**Background**

A prosthetics service fits leg amputees and keeps their limbs in repair through its own workshops. It needs a passive, high-ankle prosthetic foot that stores energy and returns it at push-off, with a removable lifelike cover. This order is for one size, a right foot for a size 24 shoe, at 2,000 a year.

**Goals**

- Carry active users of up to 100 kg.
- Yield under 900 N by at least 25 mm at the forefoot and 13 mm at the heel.
- Settle on side slopes of 5° without tipping the leg.
- Weigh no more than 780 g, cover included.
- Let a workshop change the cover, and inspect the foot every six months, with hand tools.

**Constraints**

- Strength to ISO 10328, level P5, with the heel loaded at 15° and the forefoot at 20°: 1,330 N for 2 million cycles, 2,240 N proof, 4,480 N once without breaking.
- The leg's receiver has four M8 set screws and a spherical seat, 38 mm across and 25 mm in radius. It takes a male pyramid 17 mm square at the top, its four faces undercut by 15°, with its top 9.3 mm above a matching dome. It must tilt 7° each way.
- In the cover, the top of the pyramid is at most 215 mm above the ground.
- The cover is 240 to 245 mm long and at most 100 mm wide. The leg stands upright in a shoe with a 10 mm heel.
- Daily wear at -10 to 60 °C, with sweat, rain and grit. No bathing or salt water.
- The maker is a mid-sized orthopaedic components firm with machining, sheet work, moulding, composites and finishing. Its suppliers cover castings, forgings, heat treatment, elastomers and fasteners. They stock steels, stainless steels, aluminium and grade 2 titanium, but no stronger titanium.

## Design

## What the loads ask

Walking sets the comfort and 4,480 N sets the sections. x runs from toe to heel, from the pyramid's axis, and z runs up from the floor.

At toe-off the foot bears at about x = -132. The load line then passes 54 mm in front of the pyramid's neck, so the proof moment there is 2,240 N × 0.054 m = 121 N·m. At heel strike the load enters at x = 58.

## Where the spring gets its length

| Choice | Options | Decision |
|---|---|---|
| Layout | Flat plate clamped under the leg; long spring that bends up into a shank | Shank. A 71 mm wide plate with a 132 mm lever needs about 8.8 mm to keep 4,480 N at 640 MPa. It then yields 4 mm at 900 N if evenly thick, or about 7 mm if tapered; the shank layout gives about 8 mm |
| Heel | Foam wedge; second spring under the midfoot | Spring. It returns energy and does not pack down |
| Side slopes | Ankle joint; split springs | Split. No bearing to wear or fill with grit |
| Spring material | Spring steel; glass/epoxy; carbon/epoxy | Carbon/epoxy. Steel worked at 1,200 MPa could be 0.73 times as thick but is 5.2 times as dense, so the springs would weigh nearly four times as much. Glass gives more travel but makes the springs about a quarter heavier, and it resists fatigue less well |

The height limit leaves room for the tall shank: the pyramid's top is 188 mm above the floor, or 193 mm in the cover.

## Standing upright in a shoe

Ball and heel touch the floor 174 mm apart. A 10 mm heel therefore turns the foot by asin(10/174) = 3.3°, and the shank leans back by that angle on a level floor. The cover has 5 mm of sole under both contacts, so the angle holds inside it.

## The two springs

I take the laminate at 45 GPa and 800 MPa in bending, to be confirmed on coupons.

**Main spring.** It is 5 mm thick at the toe, 7 mm at the joint and 11 mm in the shank. The worst section for the 20° load lies about 10 mm behind the joint's flat. It is 71 mm wide without the split and 7.2 mm thick, and the lever is 86 mm. Proof stress is 2,240 × 86 / (71 × 7.2² / 6) = about 315 MPa, and twice that at 4,480 N.

**Heel spring.** It is 7 mm thick on the flat and thins to just under 5 mm at the tip. At the rear end of the flat, 2,240 × 89 / (71 × 7² / 6) gives about 345 MPa, or 690 MPa at the ultimate load.

These sections decide the stiffness. Travel goes with 1/t³ and stress with 1/t². Tripling the forefoot's 8 mm would take 0.69 of the thickness, and the ultimate stress would double to about 1,300 MPa. The strength standard wins, and the travel target is missed. Question to the buyer: will 8 and 5 mm do, or should glass springs be tried? They would give more, though hardly 25 and 13 mm, at more weight.

**Splits.** Each is 2.5 mm wide. The main spring's runs from the toe into the lower shank bolt's hole, so it ends inside a clamp. The heel's ends in a 5 mm hole 14 mm behind the bolts. The 27.5 mm bridge in front of that hole ties the foot's halves together.

## Joining the springs close to the floor

The springs meet on a flat 48 mm long that slopes at 14.5°. Two M6 bolts, 38 mm apart, stand one on each side of the split. An ordinary nut and washer would take too much height, so a low flanged nut bears on the heel spring's full 7 mm and stays 1.8 mm off the floor.

At proof load the heel levers about the rear of the flat: 2,240 N × 89 mm / 32 mm = 6.2 kN, shared by two bolts. Tightened to 8 N·m, each holds about 6.7 kN. With the whole proof load on one half, contact moves closer to the bolt and its force may reach an estimated 13 kN. An A4-100 bolt yields at 20.1 mm² × 800 MPa = 16.1 kN.

## The pyramid's neck

The receiver fixes the pyramid, so only the material is free. The neck is 12.7 mm square with its corners turned off, and its section modulus is about 315 mm³. Proof bending is 121,000 / 315 = 384 MPa. Grade 2 titanium yields at about 275 MPa and is out. Stainless 420, hardened through and tempered to 30 HRC, yields at about 750 MPa.

A 2 mm radius eases the root. In 420 the walking fatigue margin would be an estimated 1.25, for dry, unpitted steel. Pits would use that up and drop the user, so the adapter is of 17-4 PH stainless, condition H1025, which yields at about 1,000 MPa and pits less. Dry, its margin should be no smaller; in sweat it is to be tested. At 4,480 N the neck bends at 242,000 / 315 = 768 MPa. The skin of 420 would yield all across; that of 17-4 PH may yield only right at the root, and the section carries an estimated 1.5 × 315 × 1,000 = 470 N·m against 242 N·m.

## Clamping steel to the shank

The adapter's back lies on the front of the shank. A lip over the shank's end takes the user's weight, so the bolts need not carry it in shear: 2,240 / (28 × 7) = 11 MPa.

Two M8 bolts enter from behind, 26 mm apart. The forefoot load acts 99 mm from the clamp's lower edge, and the upper bolt sits 35.5 mm above that edge, so it is pulled with about 2,240 × 99 / 35.5 = 6.2 kN. At 20 N·m each bolt holds about 12.5 kN. A backing plate spreads this over the laminate. Jointing compound keeps sweat from between steel and carbon.

## Making 2,000 a year

| Piece | Material | Process and what it asks |
|---|---|---|
| Main and heel springs | Carbon/epoxy prepreg | Plain panels cured in a heated press, then drilled, milled and slit. All curvature lies in the side view; lacquer seals the cut edges |
| Toe pads | Rubber, 5 mm | Steel-rule die; one blank, turned over, serves both toes |
| Adapter | 17-4 PH stainless, condition H1025 | Drop-forged on its side with 5° draft; dome turned, back and pyramid faces milled |
| Sleeve nuts | Stainless 316 | Turned from 22 mm hexagon bar in one chucking |
| Backing plate | Stainless 316, 2 mm | Laser-cut, then tumbled so that no edge cuts the laminate |
| Foot shell | Microcellular polyurethane foam | Foamed at low pressure round a jointed last; soft enough to peel off |

Bolts, washers and two round labels are bought. The yearly number isn't shown to be within reach yet: the press must cure 4,000 springs, and its cycle time is still to be worked out. The foot has no motor, cable or hose.

## A cover that grips without screws

The shell has a pocket for the toes and a cup for the heel, with 0.5 mm of play. A soft barb reaches 6 mm over the heel spring's tip. Dimples clear the two nuts.

## Assembly and service

1. Push the sleeve nuts up into the heel spring.
2. Lay the main spring on top; fit the washers and M6 bolts with thread locker.
3. Hook the adapter over the shank; fit the backing plate, washers and M8 bolts from behind, again with thread locker.
4. Glue on the toe pads and stick on the labels.
5. Pull the shell on, toe first.

At inspection the cover comes off and every bolt head is in reach. The receiver hides the pyramid's neck, so its set screws are loosened and the foot taken off before the adapter is looked over for pits.

## Check against the brief

| Target | Verdict |
|---|---|
| 100 kg user; 2,240 N proof | To be tested. Calculated stress stays below strength in springs and neck |
| 4,480 N once | To be tested. The worst estimate for the springs, with a plumb load near the toe, is 775 of 800 MPa; the neck bends at 768 of 1,000 MPa, and its skin may yield at the root |
| 1,330 N, 2 million cycles | To be tested. The pyramid's root governs |
| 25 mm forefoot, 13 mm heel at 900 N | Missed: about 8 and 5 mm, estimated |
| 5° side slope | To be tested. The slit halves, about 25 mm apart at the heel and 36 mm at the ball, need 2.2 and 3.2 mm of difference |
| 780 g with cover | Missed: about 1,020 g, of which the adapter is about 400 g and the shell 200 g |
| Receiver fit, 7° tilt | Met: the pyramid is 17 mm square, undercut by 15°, and ends 9.3 mm above a dome of 25 mm radius; the dome extends 9.9° past a 38 mm seat |
| 215 mm height | Met: 193 mm |
| Cover 240 to 245 mm long, up to 100 mm wide | Met: about 243 and 89 mm |
| Upright on a 10 mm heel | Met: the heel turns the foot by 3.3°, and the shank leans back by the same angle |
| -10 to 60 °C, sweat, rain, grit | To be tested. The laminate cures at 130 °C; the adapter is the piece most likely to pit |
| Hand-tool service | Met for bolts and inspection; the force that pulls the cover off is to be tested |

A strong titanium alloy would save about 170 g in the adapter, but the suppliers do not stock it. Even that leaves at least 850 g, so the buyer is asked: buy it elsewhere and thin the shell, or accept the weight? One heel half alone would break at an estimated 2,400 N, so a hard landing on one edge has little in hand over the proof load. On flat ground tilted by 15° the other half lands 25 × tan 15° = 6.7 mm later. The first gives 10 mm at 900 N, so it then bears 600 N, and together they hold about 2 × 2,400 - 600 = 4,200 N. A stone under one half gets no such help: before release one half alone must bear 2,240 N on test, or the heel must be made thicker, at the cost of travel.

Release waits for the laminate coupons and every test left open in the table, for the test of one heel half, for a fatigue test of the adapter in sweat, for the press's cycle time, and for the buyer's answers on travel and weight.

design.py (build123d, millimetres) builds the pieces and their assembly, and ends with product, the parts list, where each made piece names the folder of its shop programs. Its other words: bodies: what moves as one, the first standing still; joins: how the copies of a body hold; order: each copy with the way it comes from, and how far; show: about six seconds of the product at work; beside: lies by the product; limbs: a latch, tab or flap that bends as part of its piece; carries: the load of its use; yearly: how many are made in a year; spec: the ratings, loads, sizes and flows of such a product; tools: tool points with their payload.

FILE: design.py
"""High-ankle carbon prosthetic foot, size 24, with its cosmetic shell standing beside it."""

import functools
import math
from bisect import bisect
from itertools import accumulate

from build123d import *


# x runs from toe to heel and is 0 on the pyramid's axis, at the top of the shank; y is 0 in the split.

# ---- Springs in side view: tangent arcs and lines, from the toe backward
pad_t = 5  # rubber sole under the toes
ball_x = -116  # where the forefoot touches the floor
toe_r, toe_lift = 125, 14
toe_t, land_t, shank_t = 5, 7, 11
land_slope, land_length = 14.5, 48  # the flat on which the two springs are bolted together
instep_r, instep_slope = 105, 41  # upper face
arch_r, arch_slope = 165, 29  # lower face
shank_x, shank_top = 23, 163
heel_rise = 10  # on a shoe's heel of this height shank and pyramid stand upright; on a level floor they lean back
heel_t, runner_t, runner_lift = 7, 5, 16  # the heel thins from the flat to the runner on which it stands
heel_top, heel_sole = (70, 18, 90), (68, 17.5, 95)  # each face's arch radius, fall and runner radius
nose_length = 5  # in front of the nuts the heel thins to the pads' thickness

# ---- Springs in plan, from the rounded end: (distance behind the heel bolts along the spring, half width there)
main_plan = [(-76, 0), (-73, 14), (-64, 26), (-48, 35), (-16, 39), (24, 38), (70, 34), (125, 28), (170, 24), (220, 22)]
heel_plan = [(141, 0), (139, 13), (130, 23), (107, 27), (65, 32), (24, 37.5), (-18, 38.5)]
edge_r, slot_w = 1.5, 2.5
notch_w, notch_depth = 9, 7  # the split flares at the heel's tip
heel_slot_end, relief_d = 14, 5  # the heel's split ends in a hole behind the bolts; the bridge in front of it ties the foot's halves

# ---- Laminate of both springs: 45 GPa and 800 MPa in bending, 65 MPa between plies
cloth_weight, resin_share, laminate_density = 200, 0.42, 1.5  # g/m2; of the prepreg's weight; g/cm3, cured
prepreg = f"carbon/epoxy prepreg, 3K 2x2 twill, {cloth_weight} g/m2, {resin_share * 100:.0f} % resin"
ply_t = cloth_weight / (1 - resin_share) / laminate_density / 1000  # cured
bias_plies = 4  # of the core's plies, each fourth lies at 45 degrees; all others lie along the spring

# ---- Heel joint
bolt_along, bolt_y = 16, 19
heel_bolt_d, heel_bolt_pitch = 6, 1
heel_bolt_length, heel_hole_d = 18, 6.6
washer_bore, washer_d, washer_t = 6.4, 20, 2
nut_flats, nut_d, nut_turn = 22, 24, 30  # the flange bears on the heel spring's whole thickness, with a flat toward the toe
nut_flange, nut_rim, nut_crown_d = 3, 1.5, 12  # it thins from its crown to its rim, to clear the floor
nut_sleeve_d, nut_sleeve, nut_root_r, nut_chamfer = 8.8, 5, 0.4, 0.4  # the sleeve ends 2 short of the main spring
sleeve_hole_d, sleeve_sink_d = 9, 9.8

# ---- Size and category labels
label_d, label_t, label_y, label_slope = 16, 0.2, 14, 62

# ---- Adapter; its heights are measured from the top of the shank
adapter_hrc = 35  # at least, in condition H1025, aged at 552 C: tough at neck and threads, and softer than the receiver's set screws
pyramid_w, pyramid_angle = 17, 15  # usual male prosthetic pyramid, for a receiver with four M8 set screws
dome_r = 25  # the receiver's spherical seat, on which it tilts 7 degrees each way
pyramid_top, pyramid_root_r, pyramid_chamfer = 24.5, 2, 0.5
corner_d, corner_angle, ledge_rise = 22, 20, 0.2  # the turned cone that is left at the pyramid's corners, and the ledge under each face
collar_d, collar_top, adapter_h = 43, 3, 54
lip_w, lip_reach, lip_r = 28, 7, 1.5  # the lip lies on the shank's top, level with the collar, and carries the leg's weight
rib_w, rib_front, rib_r, rib_foot_r = 17, -1, 3, 7
front_scoop_top, front_scoop_knee = 2, (-5, -30)
side_scoop_top, side_scoop_r, flange_blend = -5, 15, 6
flange_w, flange_t, flange_r, flange_waist, flange_corner_r = 23, 3, 3, -30, 2.5
forge_draft = 5  # the rib's front and foot fall away to both sides
relief_r, relief_z = 3, -51.5  # the edge over which the shank bends, and where it begins
shank_bolts_z, shank_bolt_gap = -29, 26  # midway between the two bolts
shank_bolt_heights = [shank_bolts_z + shank_bolt_gap / 2, shank_bolts_z - shank_bolt_gap / 2]
shank_bolt_d, shank_bolt_pitch, shank_bolt_length, shank_hole_d = 8, 1.25, 25, 9
thread_depth, tap_drill_d, tap_drill_depth = 13, 6.8, 16
plate_w, plate_h, plate_t, plate_r = 28, 53, 2, 7
shank_washer_bore, shank_washer_d, shank_washer_t = 8.4, 16, 1.6

# ---- Shell of a right foot: guide sections that fan from the collar round the heel to the toes
shell_rows = [
    # instep x, z; back or sole x, z; inner side y, outer side y; widest at this share from the sole; fullness above, below; crest y, keel y
    (-32, 88, 73, 100, -36, 36, 0.54, 2.3, 2.6, -2, -2),
    (-32, 76, 71, 82, -36, 36, 0.53, 2.4, 2.8, -2, -2),
    (-32, 73, 73, 62, -38, 37, 0.52, 2.6, 3.4, -1, -3),
    (-40, 70, 75, 30, -43, 41, 0.50, 2.8, 4.4, -1, -5),
    (-48, 66, 82, -2, -41, 41, 0.49, 2.9, 4.4, -2, -2),
    (-55, 60, 48, -3, -41, 42, 0.48, 3.0, 4.8, -3, 0),
    (-61, 54, 8, 11, -42, 43, 0.47, 3.0, 3.6, -7, 8),
    (-70, 42, -36, 12, -45, 44, 0.45, 2.8, 3.5, -9, 11),
    (-84, 32, -77, -1, -44, 45, 0.44, 3.2, 4.4, -10, 5),
    (-105, 25, -105, -1, -44, 45, 0.45, 3.6, 4.8, -9, 1),
    (-128, 24, -128, -1, -41, 42, 0.44, 3.6, 5.0, -5, -1),
    (-150, 27, -150, 0, -39, 37, 0.45, 3.5, 4, -4, 0),
    (-165, 16, -165, 1, -39, 38, 0.47, 3.7, 4, -4, 0),
    (-165, 9, -165, 7, -36, 36, 0.47, 3.7, 4, -4, 0),
]
collar_line = [(-45, 75), (22, 85), (85, 89)]  # x, z; in front the rim stands up from the instep as a low lip
rim_r = 2
toe_line = [  # crowns and clefts in turn: y, how far it ends behind the big toe, share by which it is thinner
    (-44, 12, 0.1), (-26, 0, 0), (-12, 10, 0.3), (-4, 3, 0.05), (4, 10, 0.23), (11, 9, 0.09), (17, 14, 0.25), (23, 17, 0.18), (28, 25, 0.3), (33, 28, 0.26), (44, 43, 0.3),
]
toe_root_x, toe_z = -100, 9
sole_groove = 0.4  # the grooves are shallower underneath
nails = [(-155, -26, 14, 16), (-155, -4, 7, 9), (-151, 11, 6, 6), (-143, 23, 5, 5), (-132, 33, 5, 4)]  # x, y, length, width
nail_depth = 0.6
room_rows = [  # the same for the room inside, which leaves 10 at the instep, 8 behind the heel, 7 at the sides and 6 under the arch
    (-21, 90, 64, 102, -29, 29, 0.54, 2.4, 2.6, -2, -2),
    (-22, 76, 63, 84, -30, 30, 0.53, 2.5, 2.7, -2, -2),
    (-22, 65, 65, 62, -32, 32, 0.52, 2.8, 3.2, -1, -3),
    (-32, 61, 67, 30, -35, 34, 0.50, 3.1, 4.4, -1, -4),
    (-42, 57, 71, 11, -36, 35, 0.49, 3.2, 4.1, -2, -2),
    (-48, 52, 43, 10, -34, 35, 0.48, 3.3, 4.8, -3, 0),
    (-54, 47, 8, 16, -35, 36, 0.47, 3.3, 3.8, -6, 6),
    (-64, 38, -36, 19, -38, 37, 0.45, 3.2, 3.7, -8, 8),
    (-83, 28, -78, 5, -38, 38, 0.44, 3.6, 4.5, -8, 4),
    (-104, 18, -104, 8, -35, 35, 0.45, 3.6, 4.4, -5, 0),
    (-120, 14, -120, 8, -28, 28, 0.45, 3.6, 4.4, -2, 0),
]
sole_t = 5  # under the springs, alike at the ball and at the heel so that the heel rise holds in the shell
bed_play, bed_r = 0.5, 1.5  # round the springs in their bed
bed_wall_end, bed_wall_z = 75, 6  # the bed's sides follow the main spring this far behind the bolts, and fall to this height at the heel
barb_reach, barb_gap, barb_t, barb_ramp = 6, 1, 2, 30  # snaps over the heel spring's tip
shell_density = 0.55  # g/cm3
shell_at, shell_turn = (13, 140, 0), 13

# ---- Bending in use: where (behind the heel bolts) and how far, at about the proof load
ankle_at, ankle_range = 80, [-9, 16]
heel_at, heel_range = 40, [0, 10]
toe_at, toe_range = -12, [0, 5]
proof_load, heel_strike, toe_off, toe_off_at = 2240, 15, 20, -64  # N; the leg's angles to the upright; where the toes then bear


def sin(degrees):
    return math.sin(math.radians(degrees))


def cos(degrees):
    return math.cos(math.radians(degrees))


def tan(degrees):
    return math.tan(math.radians(degrees))


# ======== Springs


def way(slope):
    """A direction in the side view."""
    return Vector(cos(slope), 0, sin(slope))


def bend(start, slope, radius, to_slope):
    """An arc in the side view that turns from one slope to another."""
    side = 90 if to_slope > slope else -90
    centre = start + way(slope + side) * radius
    return Edge.make_three_point_arc(start, *(centre - way(a + side) * radius for a in ((slope + to_slope) / 2, to_slope)))


along, across = way(land_slope), way(land_slope + 90)
toe_centre = Vector(ball_x, 0, pad_t + toe_r)
land = toe_centre - across * toe_r  # front end of the flat, on the main spring's lower face
toe_tip = toe_centre - way(90 - toe_lift) * toe_r


def heel_face(depth, height, arch_radius, drop, runner_radius):
    """One face of the heel spring: the flat at that depth under the joint, the arch, a straight fall, and the runner at that height over the floor."""
    flat = Edge.make_line(land - across * depth, land - across * depth + along * land_length)
    arch = bend(flat @ 1, land_slope, arch_radius, -drop)
    runner_z = height + runner_radius * (1 - cos(drop))
    fall = Edge.make_line(arch @ 1, arch @ 1 + way(-drop) * (((arch @ 1).Z - runner_z) / sin(drop)))
    return [flat, arch, fall, bend(fall @ 1, -drop, runner_radius, runner_lift)]


heel_upper, heel_lower = heel_face(0, runner_t, *heel_top), heel_face(heel_t, 0, *heel_sole)
runner_x = heel_lower[-1].arc_center.X  # where the heel touches the floor
lean = math.degrees(math.asin(heel_rise / (runner_x - ball_x)))
shank = Plane((0, 0, shank_top), way(-lean), way(90 - lean))  # lies on the shank's top; its z is the pyramid's axis


def rise(start, radius, slope, x):
    """One face of the main spring from the flat upward: the flat, a wide arc, the ankle bend and the shank, x behind the pyramid's axis."""
    flat = Edge.make_line(start, start + along * land_length)
    wide = bend(flat @ 1, land_slope, radius, slope)
    ankle = bend(wide @ 1, slope, (x - shank.to_local_coords(wide @ 1).X) / (1 - sin(slope + lean)), 90 - lean)
    return [flat, wide, ankle, Edge.make_line(ankle @ 1, shank.from_local_coords((x, 0, 0)))]


main_lower = [bend(toe_tip, -toe_lift, toe_r, land_slope), *rise(land, arch_r, arch_slope, shank_x + shank_t)]
main_upper = [Edge.make_tangent_arc(land + across * land_t, -along, toe_tip + way(90 - toe_lift) * toe_t), *rise(land + across * land_t, instep_r, instep_slope, shank_x)]
main_slot_end = sum(edge.length for edge in main_lower[1:]) - bolt_along + shank_bolt_heights[1]  # in the lower bolt's hole, inside the clamp


def share(face, s):
    """How far along a spring's lower face, from 0 to 1, lies the place s behind the heel bolts."""
    return (s + bolt_along + (face[0].length if face is main_lower else 0)) / sum(edge.length for edge in face)


def station(face, s):
    """The plane on a spring's lower face, s behind the heel bolts: x runs along the spring and z up through it."""
    path, run = Wire(face), share(face, s)
    inside = min(max(run, 0), 1)
    ahead = path % inside
    return Plane(path @ inside + ahead * (run - inside) * path.length, ahead, ahead.cross(Vector(0, 1, 0)))


def outline(plan):
    """A spring's outline as laid flat, from one side round its end to the other."""
    return Edge.make_spline([(s, -y) for s, y in plan[:0:-1]] + plan)


def flank(face, plan, steps=120):
    """The edge of a spring, square to its lower face."""
    points = [outline(plan) @ (k / steps) for k in range(steps + 1)]
    rails = [[station(face, p.X).from_local_coords((0, p.Y, height)) for p in points] for height in (-1.5 * pad_t, 1.2 * shank_t)]
    return Face.make_surface_from_curves(*(Edge.make_spline(rail, parameters=list(range(steps + 1))) for rail in rails))


def thickness(lower, upper, s):
    return Wire(upper).distance_to(station(lower, s).origin)


def side_view(lower, upper):
    """The face between a spring's lower and upper side."""
    ends = [sorted((Wire(face) @ 0, Wire(face) @ 1), key=lambda p: p.X) for face in (lower, upper)]
    return Face(Wire([*lower, *upper, *(Edge.make_line(a, b) for a, b in zip(*ends))]))


def leaf(lower, upper, plan):
    """A spring cut to its outline, with both edges rounded."""
    with BuildPart() as spring:
        extrude(side_view(lower, upper), amount=max(y for s, y in plan) + 10, both=True)
        split(bisect_by=flank(lower, plan), keep=Keep.TOP if plan[0][0] < 0 else Keep.BOTTOM)
        sides = spring.faces().filter_by(GeomType.BSPLINE).edges()
        fillet([e for e in sides if min(Wire(face).distance_to(((e @ 0.5).X, 0, (e @ 0.5).Z)) for face in (lower, upper)) < 0.01], edge_r)
    return spring.part


def slot(face, start, end):
    """The lengthwise split."""
    at = station(face, start)
    with BuildPart() as kerf:
        with BuildSketch(Plane(at.origin, (0, 1, 0), at.x_dir)):
            with Locations((0, -1)):
                Rectangle(slot_w, shank_t + 2, align=(Align.CENTER, Align.MIN))
        sweep(path=Wire(face).trim(share(face, start), share(face, end)))
    return kerf.part


def nose_relief():
    """What the heel spring's underside loses toward its front end"""
    with BuildPart() as wedge:
        with BuildSketch(Plane(land - across * heel_t, along, (0, -1, 0))):
            rise_t = heel_t - pad_t
            Polygon((-nose_length, 2 * rise_t), (-nose_length, -rise_t), (2 * nose_length, -rise_t), align=None)
        extrude(amount=50, both=True)
    return wedge.part


def bolt_places(height):
    """The two heel bolts' axes, at that height over the joint between the springs."""
    return [Plane(land + along * bolt_along + across * height + Vector(0, y, 0), along, across).location for y in (-bolt_y, bolt_y)]


def shank_places(x, frame=shank):
    """The two adapter bolts' axes, x behind the pyramid's, looking backward."""
    return [frame.location * Plane((x, 0, z), (0, 1, 0), (1, 0, 0)).location for z in shank_bolt_heights]


def make_main_spring():
    with BuildPart() as spring:
        add(leaf(main_lower, main_upper, main_plan))
        add(slot(main_lower, main_plan[0][0] - 1, main_slot_end), mode=Mode.SUBTRACT)
        with Locations(*bolt_places(land_t)):
            Hole(heel_hole_d / 2, 2 * land_t)
        with Locations(*shank_places(shank_x + shank_t)):
            Hole(shank_hole_d / 2, 2 * shank_t)
    return spring.part


heel_tip = station(heel_lower, heel_plan[0][0])


def make_heel_spring():
    with BuildPart() as spring:
        add(leaf(heel_lower, heel_upper, heel_plan))
        add([slot(heel_lower, heel_slot_end, heel_plan[0][0] + 1), nose_relief()], mode=Mode.SUBTRACT)
        with BuildSketch(Plane(heel_tip.origin, along, across)):
            Polygon((-notch_depth, 0), (notch_depth, -notch_w), (notch_depth, notch_w), align=None)
        extrude(amount=2 * heel_t, both=True, mode=Mode.SUBTRACT)
        with Locations(*(place * Rot(180, 0, 0) for place in bolt_places(-heel_t))):
            CounterSinkHole(sleeve_hole_d / 2, sleeve_sink_d / 2, 2 * heel_t, 90)
        with Locations(station(heel_lower, heel_slot_end)):
            Hole(relief_d / 2, 2 * heel_t)
    return spring.part


@functools.cache
def toe_pad():
    """The rubber sole under the near toe; it butts against the heel spring."""
    sole = bend(toe_tip - way(90 - toe_lift) * pad_t, -toe_lift, toe_r + pad_t, land_slope)
    with BuildPart() as pad:
        extrude(side_view([sole], main_lower[:1]), amount=max(y for s, y in main_plan) + 10, both=True)
        split(bisect_by=flank(main_lower, main_plan), keep=Keep.TOP)
        split(bisect_by=Plane.XZ.offset(slot_w / 2), keep=Keep.TOP)
    return pad.part


def make_inner_toe_pad():
    with BuildPart() as pad:
        add(toe_pad())
    return pad.part


def make_outer_toe_pad():
    with BuildPart() as pad:
        add(mirror(toe_pad(), Plane.XZ, mode=Mode.PRIVATE))
    return pad.part


# ======== Adapter

dome_centre = collar_top - math.sqrt(dome_r**2 - (collar_d / 2) ** 2)
pyramid_face = Plane((pyramid_w / 2, 0, pyramid_top), way(90 - pyramid_angle), way(-pyramid_angle))  # the rear one; x runs up it
face_length = pyramid_face.x_dir.dot(pyramid_face.origin - Vector(0, 0, dome_centre)) - dome_r - ledge_rise


def side_scoop():
    """The hollow between rib, collar and flange, on the far side."""
    with BuildPart() as scoop:
        with BuildSketch(Plane.YZ.offset(shank_x - flange_t)) as section:
            with Locations((rib_w / 2, side_scoop_top)):
                Rectangle(collar_d, 2 * adapter_h, align=(Align.MIN, Align.MAX))
            fillet(section.vertices().group_by(Axis.X)[0].sort_by(Axis.Y)[-1], side_scoop_r)
        extrude(amount=-2 * collar_d)
        fillet(scoop.faces().sort_by(Axis.X)[-1].edges().filter_by(lambda e: (e @ 0.5).Y < collar_d and (e @ 0.5).Z > -2 * adapter_h), flange_blend)
    return scoop.part


def head_profile():
    """Half the section of what is turned: dome, root and cone."""
    with BuildSketch(mode=Mode.PRIVATE) as head:
        with Locations((0, dome_centre)):
            Circle(dome_r)
        Polygon((0, pyramid_top - corner_d / 2 / tan(corner_angle)), (corner_d / 2, pyramid_top), (0, pyramid_top), align=None)
        with Locations((0, collar_top)):
            Rectangle(collar_d, collar_d, align=Align.MIN, mode=Mode.INTERSECT)
        fillet(head.vertices().filter_by(lambda v: v.X > 1 and collar_top + 1 < v.Y < pyramid_top - 1), pyramid_root_r)
    return head.sketch


def drafted(profile):
    """A side view as the forging dies give it: largest in the middle plane."""
    half = extrude(Plane.XZ * profile, amount=collar_d / 2 + 1, taper=forge_draft, mode=Mode.PRIVATE)
    return half + half.mirror(Plane.XZ)


@functools.cache
def adapter_body(back=shank_x):
    """Collar, rib and flange, as far back as that x."""
    with BuildSketch() as side:  # hollow under the front of the dome, and the rounded foot
        with BuildLine():
            foot = Line((rib_front, -adapter_h), front_scoop_knee)
            hollow = TangentArc(foot @ 1, (-collar_d / 2 - 3, front_scoop_top), tangent=foot % 1)
            Polyline(hollow @ 1, (-collar_d / 2 - 3, 3 * collar_d / 4), (collar_d, 3 * collar_d / 4), (collar_d, -adapter_h), foot @ 0)
        make_face()
        fillet(side.vertices().group_by(Axis.Y)[0].sort_by(Axis.X)[0], rib_foot_r)
    with BuildPart() as body:
        with BuildSketch(Plane.XY.offset(collar_top)) as plan:
            Circle(collar_d / 2)
            Rectangle(back, lip_w, align=(Align.MIN, Align.CENTER))
            fillet(plan.vertices().filter_by(lambda v: 0 < v.X < shank_x and abs(v.Y) > 1), flange_r)
        extrude(amount=-collar_top - adapter_h - 1)
        add(drafted(side.sketch), mode=Mode.INTERSECT)
        add([side_scoop(), side_scoop().mirror(Plane.XZ)], mode=Mode.SUBTRACT)
        with BuildSketch(Plane.YZ.offset(back)):  # the flange narrows downward
            with BuildLine():
                low = FilletPolyline((rib_w / 2, rib_w / 2 * tan(forge_draft) - adapter_h), (flange_w / 2, flange_w / 2 * tan(forge_draft) - adapter_h), (flange_w / 2, flange_waist), radius=flange_corner_r)
                flare = TangentArc(low @ 1, (lip_w / 2 + 0.5, side_scoop_top - flange_blend), tangent=(0, 1))
                Polyline(flare @ 1, (collar_d, (flare @ 1).Y), (collar_d, -2 * adapter_h), low @ 0)
            make_face()
            mirror(about=Plane.YZ)
        extrude(amount=shank_x - flange_t - flange_blend - back, mode=Mode.SUBTRACT)
        fillet([e for e in body.edges().filter_by(GeomType.LINE) if (e @ 0.5).X < 0 and math.isclose(abs((e @ 0.5).Y), rib_w / 2)], rib_r)
    return body.part


def make_adapter():
    with BuildPart() as face_cut:
        with BuildSketch(Plane(pyramid_face.origin, pyramid_face.x_dir, (0, 1, 0))) as cut:
            with Locations((-face_length, 0)):
                Rectangle(pyramid_w, pyramid_w, align=Align.MIN)
            fillet(cut.vertices().group_by(Axis.X)[0].sort_by(Axis.Y)[0], pyramid_root_r)
        extrude(amount=corner_d, both=True)
    with BuildPart() as adapter:
        add(adapter_body())
        revolve(Plane.XZ * head_profile(), Axis.Z)
        chamfer(adapter.faces().sort_by(Axis.Z)[-1].edges(), pyramid_chamfer)
        with PolarLocations(0, 4):
            add(face_cut.part, mode=Mode.SUBTRACT)
        with Locations((shank_x, 0, 0)):  # lip
            Box(lip_reach, lip_w, collar_top, align=(Align.MIN, Align.CENTER, Align.MIN))
        fillet(adapter.edges().filter_by(Axis.Y).group_by(Axis.X)[-1].sort_by(Axis.Z)[-1], lip_r)
        with BuildSketch(Plane.XZ):  # relief
            with Locations((shank_x - relief_r, relief_z)):
                Rectangle(2 * relief_r, 2 * relief_r, align=(Align.MIN, Align.MAX))
                Circle(relief_r, mode=Mode.SUBTRACT)
        extrude(amount=lip_w, both=True, mode=Mode.SUBTRACT)
        with Locations(*shank_places(shank_x, Plane.XY)):  # M8
            Hole(shank_bolt_d / 2, thread_depth)
            Hole(tap_drill_d / 2, tap_drill_depth)
    return adapter.part


def make_backing_plate():
    """Spreads the adapter bolts' force over the back of the shank"""
    with BuildPart() as plate:
        with BuildSketch():
            RectangleRounded(plate_w, plate_h, plate_r)
            with GridLocations(0, shank_bolt_gap, 1, 2):
                Circle(shank_hole_d / 2, mode=Mode.SUBTRACT)
        extrude(amount=plate_t)
    return plate.part


# ======== Fasteners and labels


def make_sleeve_nut():
    """Low, wide nut under the heel spring; its sleeve locates the spring"""
    with BuildPart() as nut:
        with BuildSketch(Plane.XZ) as section:
            Polygon((0, -nut_flange), (nut_crown_d / 2, -nut_flange), (nut_d / 2, -nut_rim), (nut_d / 2, 0), (nut_sleeve_d / 2, 0), (nut_sleeve_d / 2, nut_sleeve), (0, nut_sleeve), align=None)
            corner = lambda x, z: section.vertices().sort_by_distance((x, z, 0))[0]
            chamfer([corner(nut_d / 2, 0), corner(nut_sleeve_d / 2, nut_sleeve)], nut_chamfer)
            fillet(corner(nut_sleeve_d / 2, 0), nut_root_r)
        revolve(axis=Axis.Z)
        with BuildSketch():
            RegularPolygon(nut_flats / 2, 6, major_radius=False)
        extrude(amount=nut_d, both=True, mode=Mode.INTERSECT)
        Hole(heel_bolt_d / 2)  # M6
    return nut.part


def hexagon_bolt(d, length, flats, head):
    with BuildPart() as bolt:
        with BuildSketch():
            RegularPolygon(flats / 2, 6, major_radius=False)
        extrude(amount=head)
        with BuildSketch(Plane.XZ):
            Polygon((0, 0), (flats, 0), (flats, head - flats / 2 * tan(30)), (flats / 2, head), (0, head), align=None)
        revolve(axis=Axis.Z, mode=Mode.INTERSECT)
        Cylinder(d / 2, length, align=(Align.CENTER, Align.CENTER, Align.MAX))
        chamfer(bolt.faces().sort_by(Axis.Z)[0].edges(), 0.6)
    return bolt.part


def washer(bore, outside, thickness):
    with BuildPart() as ring:
        with BuildSketch():
            Circle(outside / 2)
            Circle(bore / 2, mode=Mode.SUBTRACT)
        extrude(amount=thickness)
    return ring.part


def make_heel_bolt():
    return hexagon_bolt(heel_bolt_d, heel_bolt_length, 10, 4)  # ISO 4017


def make_adapter_bolt():
    return hexagon_bolt(shank_bolt_d, shank_bolt_length, 13, 5.3)  # ISO 4017


def make_heel_washer():
    return washer(washer_bore, washer_d, washer_t)


def make_adapter_washer():
    return washer(shank_washer_bore, shank_washer_d, shank_washer_t)  # ISO 7089


ankle_bend = main_upper[3]


def make_label():
    """A round sticker, as it lies in the ankle bend."""
    with BuildPart() as label:
        with BuildSketch(Plane.XZ):
            with Locations((0, ankle_bend.radius)):
                Circle(ankle_bend.radius)
                Circle(ankle_bend.radius - label_t, mode=Mode.SUBTRACT)
        extrude(amount=label_d, both=True)
        Cylinder(label_d / 2, label_d, mode=Mode.INTERSECT)
    return label.part


def label_place(y):
    return Plane(ankle_bend.arc_center - way(label_slope + 90) * ankle_bend.radius + Vector(0, y, 0), way(label_slope), way(label_slope + 90)).location


# ======== Shell


def faired(rows, parts=3):
    """Close rows on the cubic B-spline that the given rows guide, from the first to the last."""
    guides = [[2 * a - b for a, b in zip(*rows[:2])], *rows, [2 * b - a for a, b in zip(*rows[-2:])]]
    weights = lambda t: ((1 - t) ** 3, 3 * t**3 - 6 * t**2 + 4, -3 * t**3 + 3 * t**2 + 3 * t + 1, t**3)
    return [[sum(w * v for w, v in zip(weights(j / parts), column)) / 6 for column in zip(*guides[k:k + 4])] for k in range(len(rows) - 1) for j in range(parts)] + [rows[-1]]


def with_toes(p):
    """Draws a point of the plain forefoot back to the line of the toes, and into the grooves between them."""
    run = max((toe_root_x - p.X) / (toe_root_x - shell_rows[-1][0]), 0)
    k = min(max(bisect([y for y, back, groove in toe_line], p.Y), 1), len(toe_line) - 1)
    crown, cleft = sorted(toe_line[k - 1:k + 1], key=lambda mark: mark[2])
    off = abs((p.Y - crown[0]) / (cleft[0] - crown[0]))
    part = (off**2 + off**6) / 2
    back, groove = (a + (b - a) * part for a, b in zip(crown[1:], cleft[1:]))
    return Vector(p.X + back * run**1.5, p.Y, toe_z + (p.Z - toe_z) * (1 - groove * run**2 * (2 - run) * (1 if p.Z > toe_z else sole_groove)))


def full_ellipse(full, count, stretch=2):
    """Evenly spaced points on a quarter of a unit ellipse that is filled out toward a square, and the rates at its two ends."""
    fine = [Vector(cos(a), stretch * sin(a)) * (cos(a) ** full + sin(a) ** full) ** (-1 / full) for a in (k / 4 for k in range(361))]
    run = [0, *accumulate((b - a).length for a, b in zip(fine, fine[1:]))]
    step = run[-1] / count
    spots = [(bisect(run, k * step) - 1, k * step) for k in range(count)]
    points = [fine[i] + (fine[i + 1] - fine[i]) * ((s - run[i]) / (run[i + 1] - run[i])) for i, s in spots] + [fine[-1]]
    return [(p.X, p.Y / stretch) for p in points], step / stretch, step


def quarters(row, count, form=Vector):
    """A section of the shell, in the plane through its instep point and its back or sole point."""
    top_x, top_z, sole_x, sole_z, y0, y1, mid, full_top, full_sole, crest, keel = row
    top, sole, edges = Vector(top_x, crest, top_z), Vector(sole_x, keel, sole_z), []
    middle = sole + (top - sole) * mid
    for apex, full, y in ((sole, full_sole, y1), (top, full_top, y1), (top, full_top, y0), (sole, full_sole, y0)):
        centre = Vector(middle.X, apex.Y, middle.Z)
        up, out = apex - centre, Vector(0, y - apex.Y, 0)
        unit, first, last = full_ellipse(full, count)
        points = [centre + up * u + out * v for u, v in unit]
        ways = [(form(p + d / 100) - form(p)) * 100 for p, d in ((points[0], out * first), (points[-1], -up * last))]
        edges.append(Edge.make_spline([form(p) for p in points], ways, parameters=list(range(count + 1)), scale=False))
    return edges


@functools.cache
def shell_skin():
    """The shell's outside, as one solid."""
    sections = [quarters(row, 36, with_toes) for row in faired(shell_rows)]
    first, last = sections[0], sections[-1]
    ends = [Face(Wire(first)), Face.make_surface_from_curves(*last[:2]), Face.make_surface_from_curves(*last[2:])]
    with BuildPart() as skin:
        add(Solid(Shell([*Shell.make_loft([Wire(edges) for edges in sections]).faces(), *ends])).fix())
    return skin.part


seat = Pos(0, 0, sole_t)  # the springs' place in the shell


def spring_bed():
    """The pocket that holds toes and heel to the springs' outline, in the springs' frame"""
    def beside(face, plan, s, height):
        rim = outline(plan)
        p = max(rim.find_intersection_points(Axis((s, 0, 0), (0, 1, 0))), key=lambda p: p.Y) if s != plan[0][0] else Vector(s, 0)
        out = rim.tangent_at(p).rotate(Axis.Z, -math.copysign(90, plan[0][0])) * bed_play
        return station(face, s).from_local_coords((out.X, p.Y + out.Y, height)).X, p.Y + out.Y

    side = [beside(main_lower, main_plan, s, -pad_t * (s < -bolt_along)) for s, y in main_plan if s < bed_wall_end] + [beside(heel_lower, heel_plan, s, 0) for s, y in heel_plan[3::-1]]
    floor = [station(main_lower, s).from_local_coords((0, 0, -pad_t)) for s in range(main_plan[0][0] - 4, -bolt_along - 10, 8)]
    floor += [station(heel_lower, s).from_local_coords((0, 0, -bed_play * (s < heel_plan[3][0]))) for s in range(nose_length - bolt_along, heel_plan[0][0] + 10, 10)]
    roof = [station(main_lower, s).from_local_coords((0, 0, thickness(main_lower, main_upper, s) + bed_play)) for s in range(main_plan[0][0], bed_wall_end, 20)]
    roof = [roof[0] - way(-toe_lift) * pad_t, *roof[1:], Vector(shank_x, 0, roof[-1].Z), Vector(floor[-1].X, 0, bed_wall_z)]
    with BuildPart() as bed:
        extrude(side_view([Edge.make_spline(floor)], [Edge.make_spline(roof)]), amount=50, both=True)
        with BuildSketch():
            with BuildLine():
                Spline(*side, *((x, -y) for x, y in side[-2:0:-1]), periodic=True)
            make_face()
        extrude(amount=100, both=True, mode=Mode.INTERSECT)
        fillet([e for e in bed.edges() if e.length > collar_d], bed_r)
    return bed.part


@functools.cache
def shell_last():
    """The room inside the shell, which the mould's last forms"""
    with BuildPart() as dimple:  # under each nut
        with BuildSketch(Plane.XZ):
            Polygon((0, -nut_flange), (nut_crown_d / 2, -nut_flange), (nut_d / 2 + bed_play, -nut_rim), (nut_d / 2 + nut_flange, nut_rim), (0, nut_rim), align=None)
        revolve(axis=Axis.Z)
    with BuildPart() as barb:  # level underneath; its upper side leads the heel in
        with BuildSketch(Plane.XZ):
            with Locations((heel_tip.origin.X - barb_reach, heel_tip.origin.Z + runner_t + barb_gap)):
                Polygon((0, 0), (15, 0), (15, barb_t + 15 / tan(barb_ramp)), (0, barb_t), align=None)
        extrude(amount=50, both=True)
    with BuildPart() as last:
        loft([Face(Wire(quarters(row, 9))) for row in faired(room_rows)])
        add(seat * spring_bed())
        add([seat * place * dimple.part for place in bolt_places(-heel_t - bed_play)])
        add(seat * barb.part, mode=Mode.SUBTRACT)
    return last.part


def above_collar():
    """All that lies above the collar's rim."""
    with BuildPart() as air:
        with BuildSketch(Plane.XZ):
            with BuildLine():
                rim = ThreePointArc(*collar_line)
                Polyline(rim @ 1, rim @ 1 + (0, 30), rim @ 0 + (0, 30), rim @ 0)
            make_face()
        extrude(amount=60, both=True)
    return air.part


@functools.cache
def shell_outside():
    """The skin with its toenails and its flat treads."""
    with BuildPart() as beds:
        with BuildSketch(Plane.XY.offset(toe_z + 2)):
            for x, y, length, width in nails:
                with Locations((x, y)):
                    RectangleRounded(length, width, 0.4 * min(length, width))
        extrude(amount=2 * toe_z)
        add(Pos(0, 0, -nail_depth) * shell_skin(), mode=Mode.SUBTRACT)
    with BuildPart() as outside:
        add(shell_skin())
        add(beds.part, mode=Mode.SUBTRACT)
        split(bisect_by=Plane.XY)
    return outside.part


def make_foot_shell():
    with BuildPart() as shell:
        add(shell_outside())
        add([shell_last(), above_collar()], mode=Mode.SUBTRACT)
        fillet(shell.faces().filter_by(GeomType.CYLINDER).sort_by(SortBy.AREA)[-1].edges(), rim_r)
    return shell.part


if __name__ == "__main__":
    heel_bolt, heel_washer, sleeve_nut, label = make_heel_bolt(), make_heel_washer(), make_sleeve_nut(), make_label()
    adapter_bolt, adapter_washer = make_adapter_bolt(), make_adapter_washer()
    shank_back = shank_x + shank_t
    assembly = Compound(children=[
        Location() * make_main_spring(),  # Main spring-1
        Location() * make_heel_spring(),  # Heel spring-1
        Location() * make_inner_toe_pad(),  # Inner toe pad-1
        Location() * make_outer_toe_pad(),  # Outer toe pad-1
        *[place * heel_washer for place in bolt_places(land_t)],  # Heel washer
        *[place * heel_bolt for place in bolt_places(land_t + washer_t)],  # Heel bolt
        *[place * Rot(0, 0, nut_turn) * sleeve_nut for place in bolt_places(-heel_t)],  # Sleeve nut
        shank.location * make_adapter(),  # Adapter-1
        shank.location * Plane.YZ.offset(shank_back).location * Pos(0, shank_bolts_z) * make_backing_plate(),  # Backing plate-1
        *[place * adapter_washer for place in shank_places(shank_back + plate_t)],  # Adapter washer
        *[place * adapter_bolt for place in shank_places(shank_back + plate_t + shank_washer_t)],  # Adapter bolt
        *[label_place(y) * label for y in (-label_y, label_y)],  # Label
        Location(shell_at, (0, 0, shell_turn)) * make_foot_shell(),  # Foot shell-1
    ])

# ======== How it bends

ankle_pivot = station(main_lower, ankle_at).from_local_coords((0, 0, shank_t / 2))
heel_pivot = station(heel_lower, heel_at).from_local_coords((0, 0, heel_t / 2))
toe_pivot = station(main_lower, toe_at).from_local_coords((0, 0, land_t / 2))
on_shank = ["Adapter-1", "Backing plate-1", "Adapter washer-1", "Adapter washer-2", "Adapter bolt-1", "Adapter bolt-2", "Label-1", "Label-2"]
halves = {"inner": -50, "outer": 50}
spot = lambda p: [round(v, 2) for v in p]
heading = lambda p: [round(v, 4) for v in p]
pyramid_spot = spot(shank.from_local_coords((0, 0, pyramid_top)))

limbs = [{"name": "ankle", "of": "Main spring-1", "box": [spot((ankle_pivot.X, -50, 0)), [50, 50, shank_top + 1]], "at": spot(ankle_pivot), "axis": [0, -1, 0], "range": ankle_range, "with": on_shank}]
for side, y in halves.items():
    y0, y1 = sorted((0, y))
    limbs += [
        {"name": f"{side} heel", "of": "Heel spring-1", "box": [spot((heel_pivot.X, y0, -1)), [80, y1, 30]], "at": spot(heel_pivot), "axis": [0, -1, 0], "range": heel_range},
        {"name": f"{side} toe", "of": "Main spring-1", "box": [[-150, y0, 0], spot((toe_pivot.X, y1, 30))], "at": spot(toe_pivot), "axis": [0, 1, 0], "range": toe_range, "with": [f"{side.title()} toe pad-1"]},
    ]

# The foot is passive: it has no motor, cable, board or supply.
product = {
    "name": "High-ankle carbon prosthetic foot, size 24",
    "yearly": 2000,
    "pieces": {
        # Both springs are laid up from the carbon/epoxy prepreg named above, by their ply books, and lacquered clear; no unreinforced resin may take its place.
        "Main spring": {"folder": "main_spring", "material": "bakelite", "finish": "#151515 paint"},
        "Heel spring": {"folder": "heel_spring", "material": "bakelite", "finish": "#151515 paint"},
        "Inner toe pad": {"folder": "inner_toe_pad", "material": "rubber", "finish": "black rubber"},
        "Outer toe pad": {"folder": "outer_toe_pad", "material": "rubber", "finish": "black rubber"},
        # The pyramid's neck takes the foot's whole bending moment: the adapter is solution-treated and aged to condition H1025, then polished and passivated.
        # Its back and lip are bedded in insulating jointing compound, which keeps sweat from between steel and carbon
        "Adapter": {"folder": "adapter", "material": "stainless steel 17-4 PH", "finish": "polished stainless steel",
                    "threads": [{"male": False, "d": shank_bolt_d, "pitch": shank_bolt_pitch, "from": [shank_x, 0, z], "to": [shank_x - thread_depth, 0, z]} for z in shank_bolt_heights]},
        "Sleeve nut": {"folder": "sleeve_nut", "material": "stainless steel 316", "finish": "stainless steel",
                       "threads": [{"male": False, "d": heel_bolt_d, "pitch": heel_bolt_pitch, "from": [0, 0, nut_sleeve], "to": [0, 0, -nut_flange]}]},
        "Backing plate": {"folder": "backing_plate", "material": "stainless steel 316", "finish": "stainless steel"},
        # Skin-coloured microcellular polyurethane with a closed skin, 60 Shore A, cast at low pressure
        "Foot shell": {"folder": "foot_shell", "material": "foam", "finish": "#c8957a plastic"},
        # The M6 bolts are A4-100, tightened to 8 Nm; the M8 bolts are A4-80, tightened to 20 Nm
        "Heel bolt": {"bought": f"ISO4017 M{heel_bolt_d}x{heel_bolt_length}", "material": "stainless steel 316", "finish": "stainless steel"},
        "Heel washer": {"bought": f"wide washer {washer_bore} x {washer_d} x {washer_t}, A4", "material": "stainless steel 316", "finish": "stainless steel"},
        "Adapter bolt": {"bought": f"ISO4017 M{shank_bolt_d}x{shank_bolt_length}", "material": "stainless steel 316", "finish": "stainless steel"},
        "Adapter washer": {"bought": f"ISO7089 M{shank_bolt_d}", "material": "stainless steel 316", "finish": "stainless steel"},
        "Label": {"bought": f"self-adhesive round label {label_d} mm", "material": "PET", "finish": "white plastic", "grams": 0.05},
    },
    "bodies": {"foot": []},
    "joins": [
        *([copy, "Main spring-1", "glue"] for copy in ("Inner toe pad-1", "Outer toe pad-1", "Label-1", "Label-2")),
        *([f"Heel bolt-{k}", f"Sleeve nut-{k}", "glue"] for k in (1, 2)),  # thread locker
        *([f"Adapter bolt-{k}", "Adapter-1", "glue"] for k in (1, 2)),  # thread locker
    ],
    "limbs": limbs,
    "beside": ["Foot shell-1"],  # supplied loose; for use it is pulled over the springs, toe first
    "order": [
        {"put": ["Heel spring-1"]},
        {"put": ["Sleeve nut-1", "Sleeve nut-2"], "from": heading(-across), "travel": 20},
        {"put": ["Main spring-1"], "from": heading(across), "travel": 60},
        {"put": ["Heel washer-1", "Heel washer-2"], "from": heading(across), "travel": 20},
        {"put": ["Heel bolt-1", "Heel bolt-2"], "from": heading(across), "travel": 30},
        {"put": ["Adapter-1"], "from": heading(-shank.x_dir), "travel": 40},
        {"put": ["Backing plate-1"], "from": heading(shank.x_dir), "travel": 20},
        {"put": ["Adapter washer-1", "Adapter washer-2"], "from": heading(shank.x_dir), "travel": 20},
        {"put": ["Adapter bolt-1", "Adapter bolt-2"], "from": heading(shank.x_dir), "travel": 40},
        {"put": ["Inner toe pad-1", "Outer toe pad-1"], "from": [0, 0, -1], "travel": 20},
        {"put": ["Label-1", "Label-2"], "from": heading(way(label_slope + 90)), "travel": 20},
        {"put": ["Foot shell-1"], "from": [0, 1, 0], "travel": 60},
    ],
    "show": [
        {"move": {"inner heel": 10, "outer heel": 10, "ankle": -7}, "seconds": 1},
        {"move": {"inner heel": 0, "outer heel": 0, "ankle": 4}, "seconds": 0.9},
        {"move": {"ankle": 15, "inner toe": 5, "outer toe": 5}, "seconds": 1.2},
        {"move": {"ankle": 0, "inner toe": 0, "outer toe": 0}, "seconds": 0.6},
        {"move": {"inner toe": 5, "inner heel": 3}, "seconds": 0.8},
        {"move": {"inner toe": 0, "inner heel": 0, "outer toe": 5, "outer heel": 3}, "seconds": 0.9},
        {"move": {"outer toe": 0, "outer heel": 0}, "seconds": 0.6},
    ],
    "carries": [{"on": ["Adapter-1"], "newtons": 1330}],  # the peak of a 100 kg user's step
    # The payload is the user, who stands on the pyramid
    "tools": [{"on": "Adapter-1", "at": pyramid_spot, "payload_kg": 100}],
    "spec": {
        "size": [220, None, None],
        "grams": 780,
        "loads": [  # proof load of ISO 10328, P5: on the whole foot, on the heel alone and on the forefoot alone
            {"on": "Adapter-1", "newtons": proof_load, "way": [0, 0, -1], "at": pyramid_spot},
            {"on": "Heel spring-1", "newtons": proof_load, "way": heading(way(90 + heel_strike - lean)), "at": spot((runner_x, 0, 0))},
            {"on": "Main spring-1", "newtons": proof_load, "way": heading(way(90 - toe_off - lean)), "at": spot(station(main_lower, toe_off_at).origin)},
        ],
    },
}
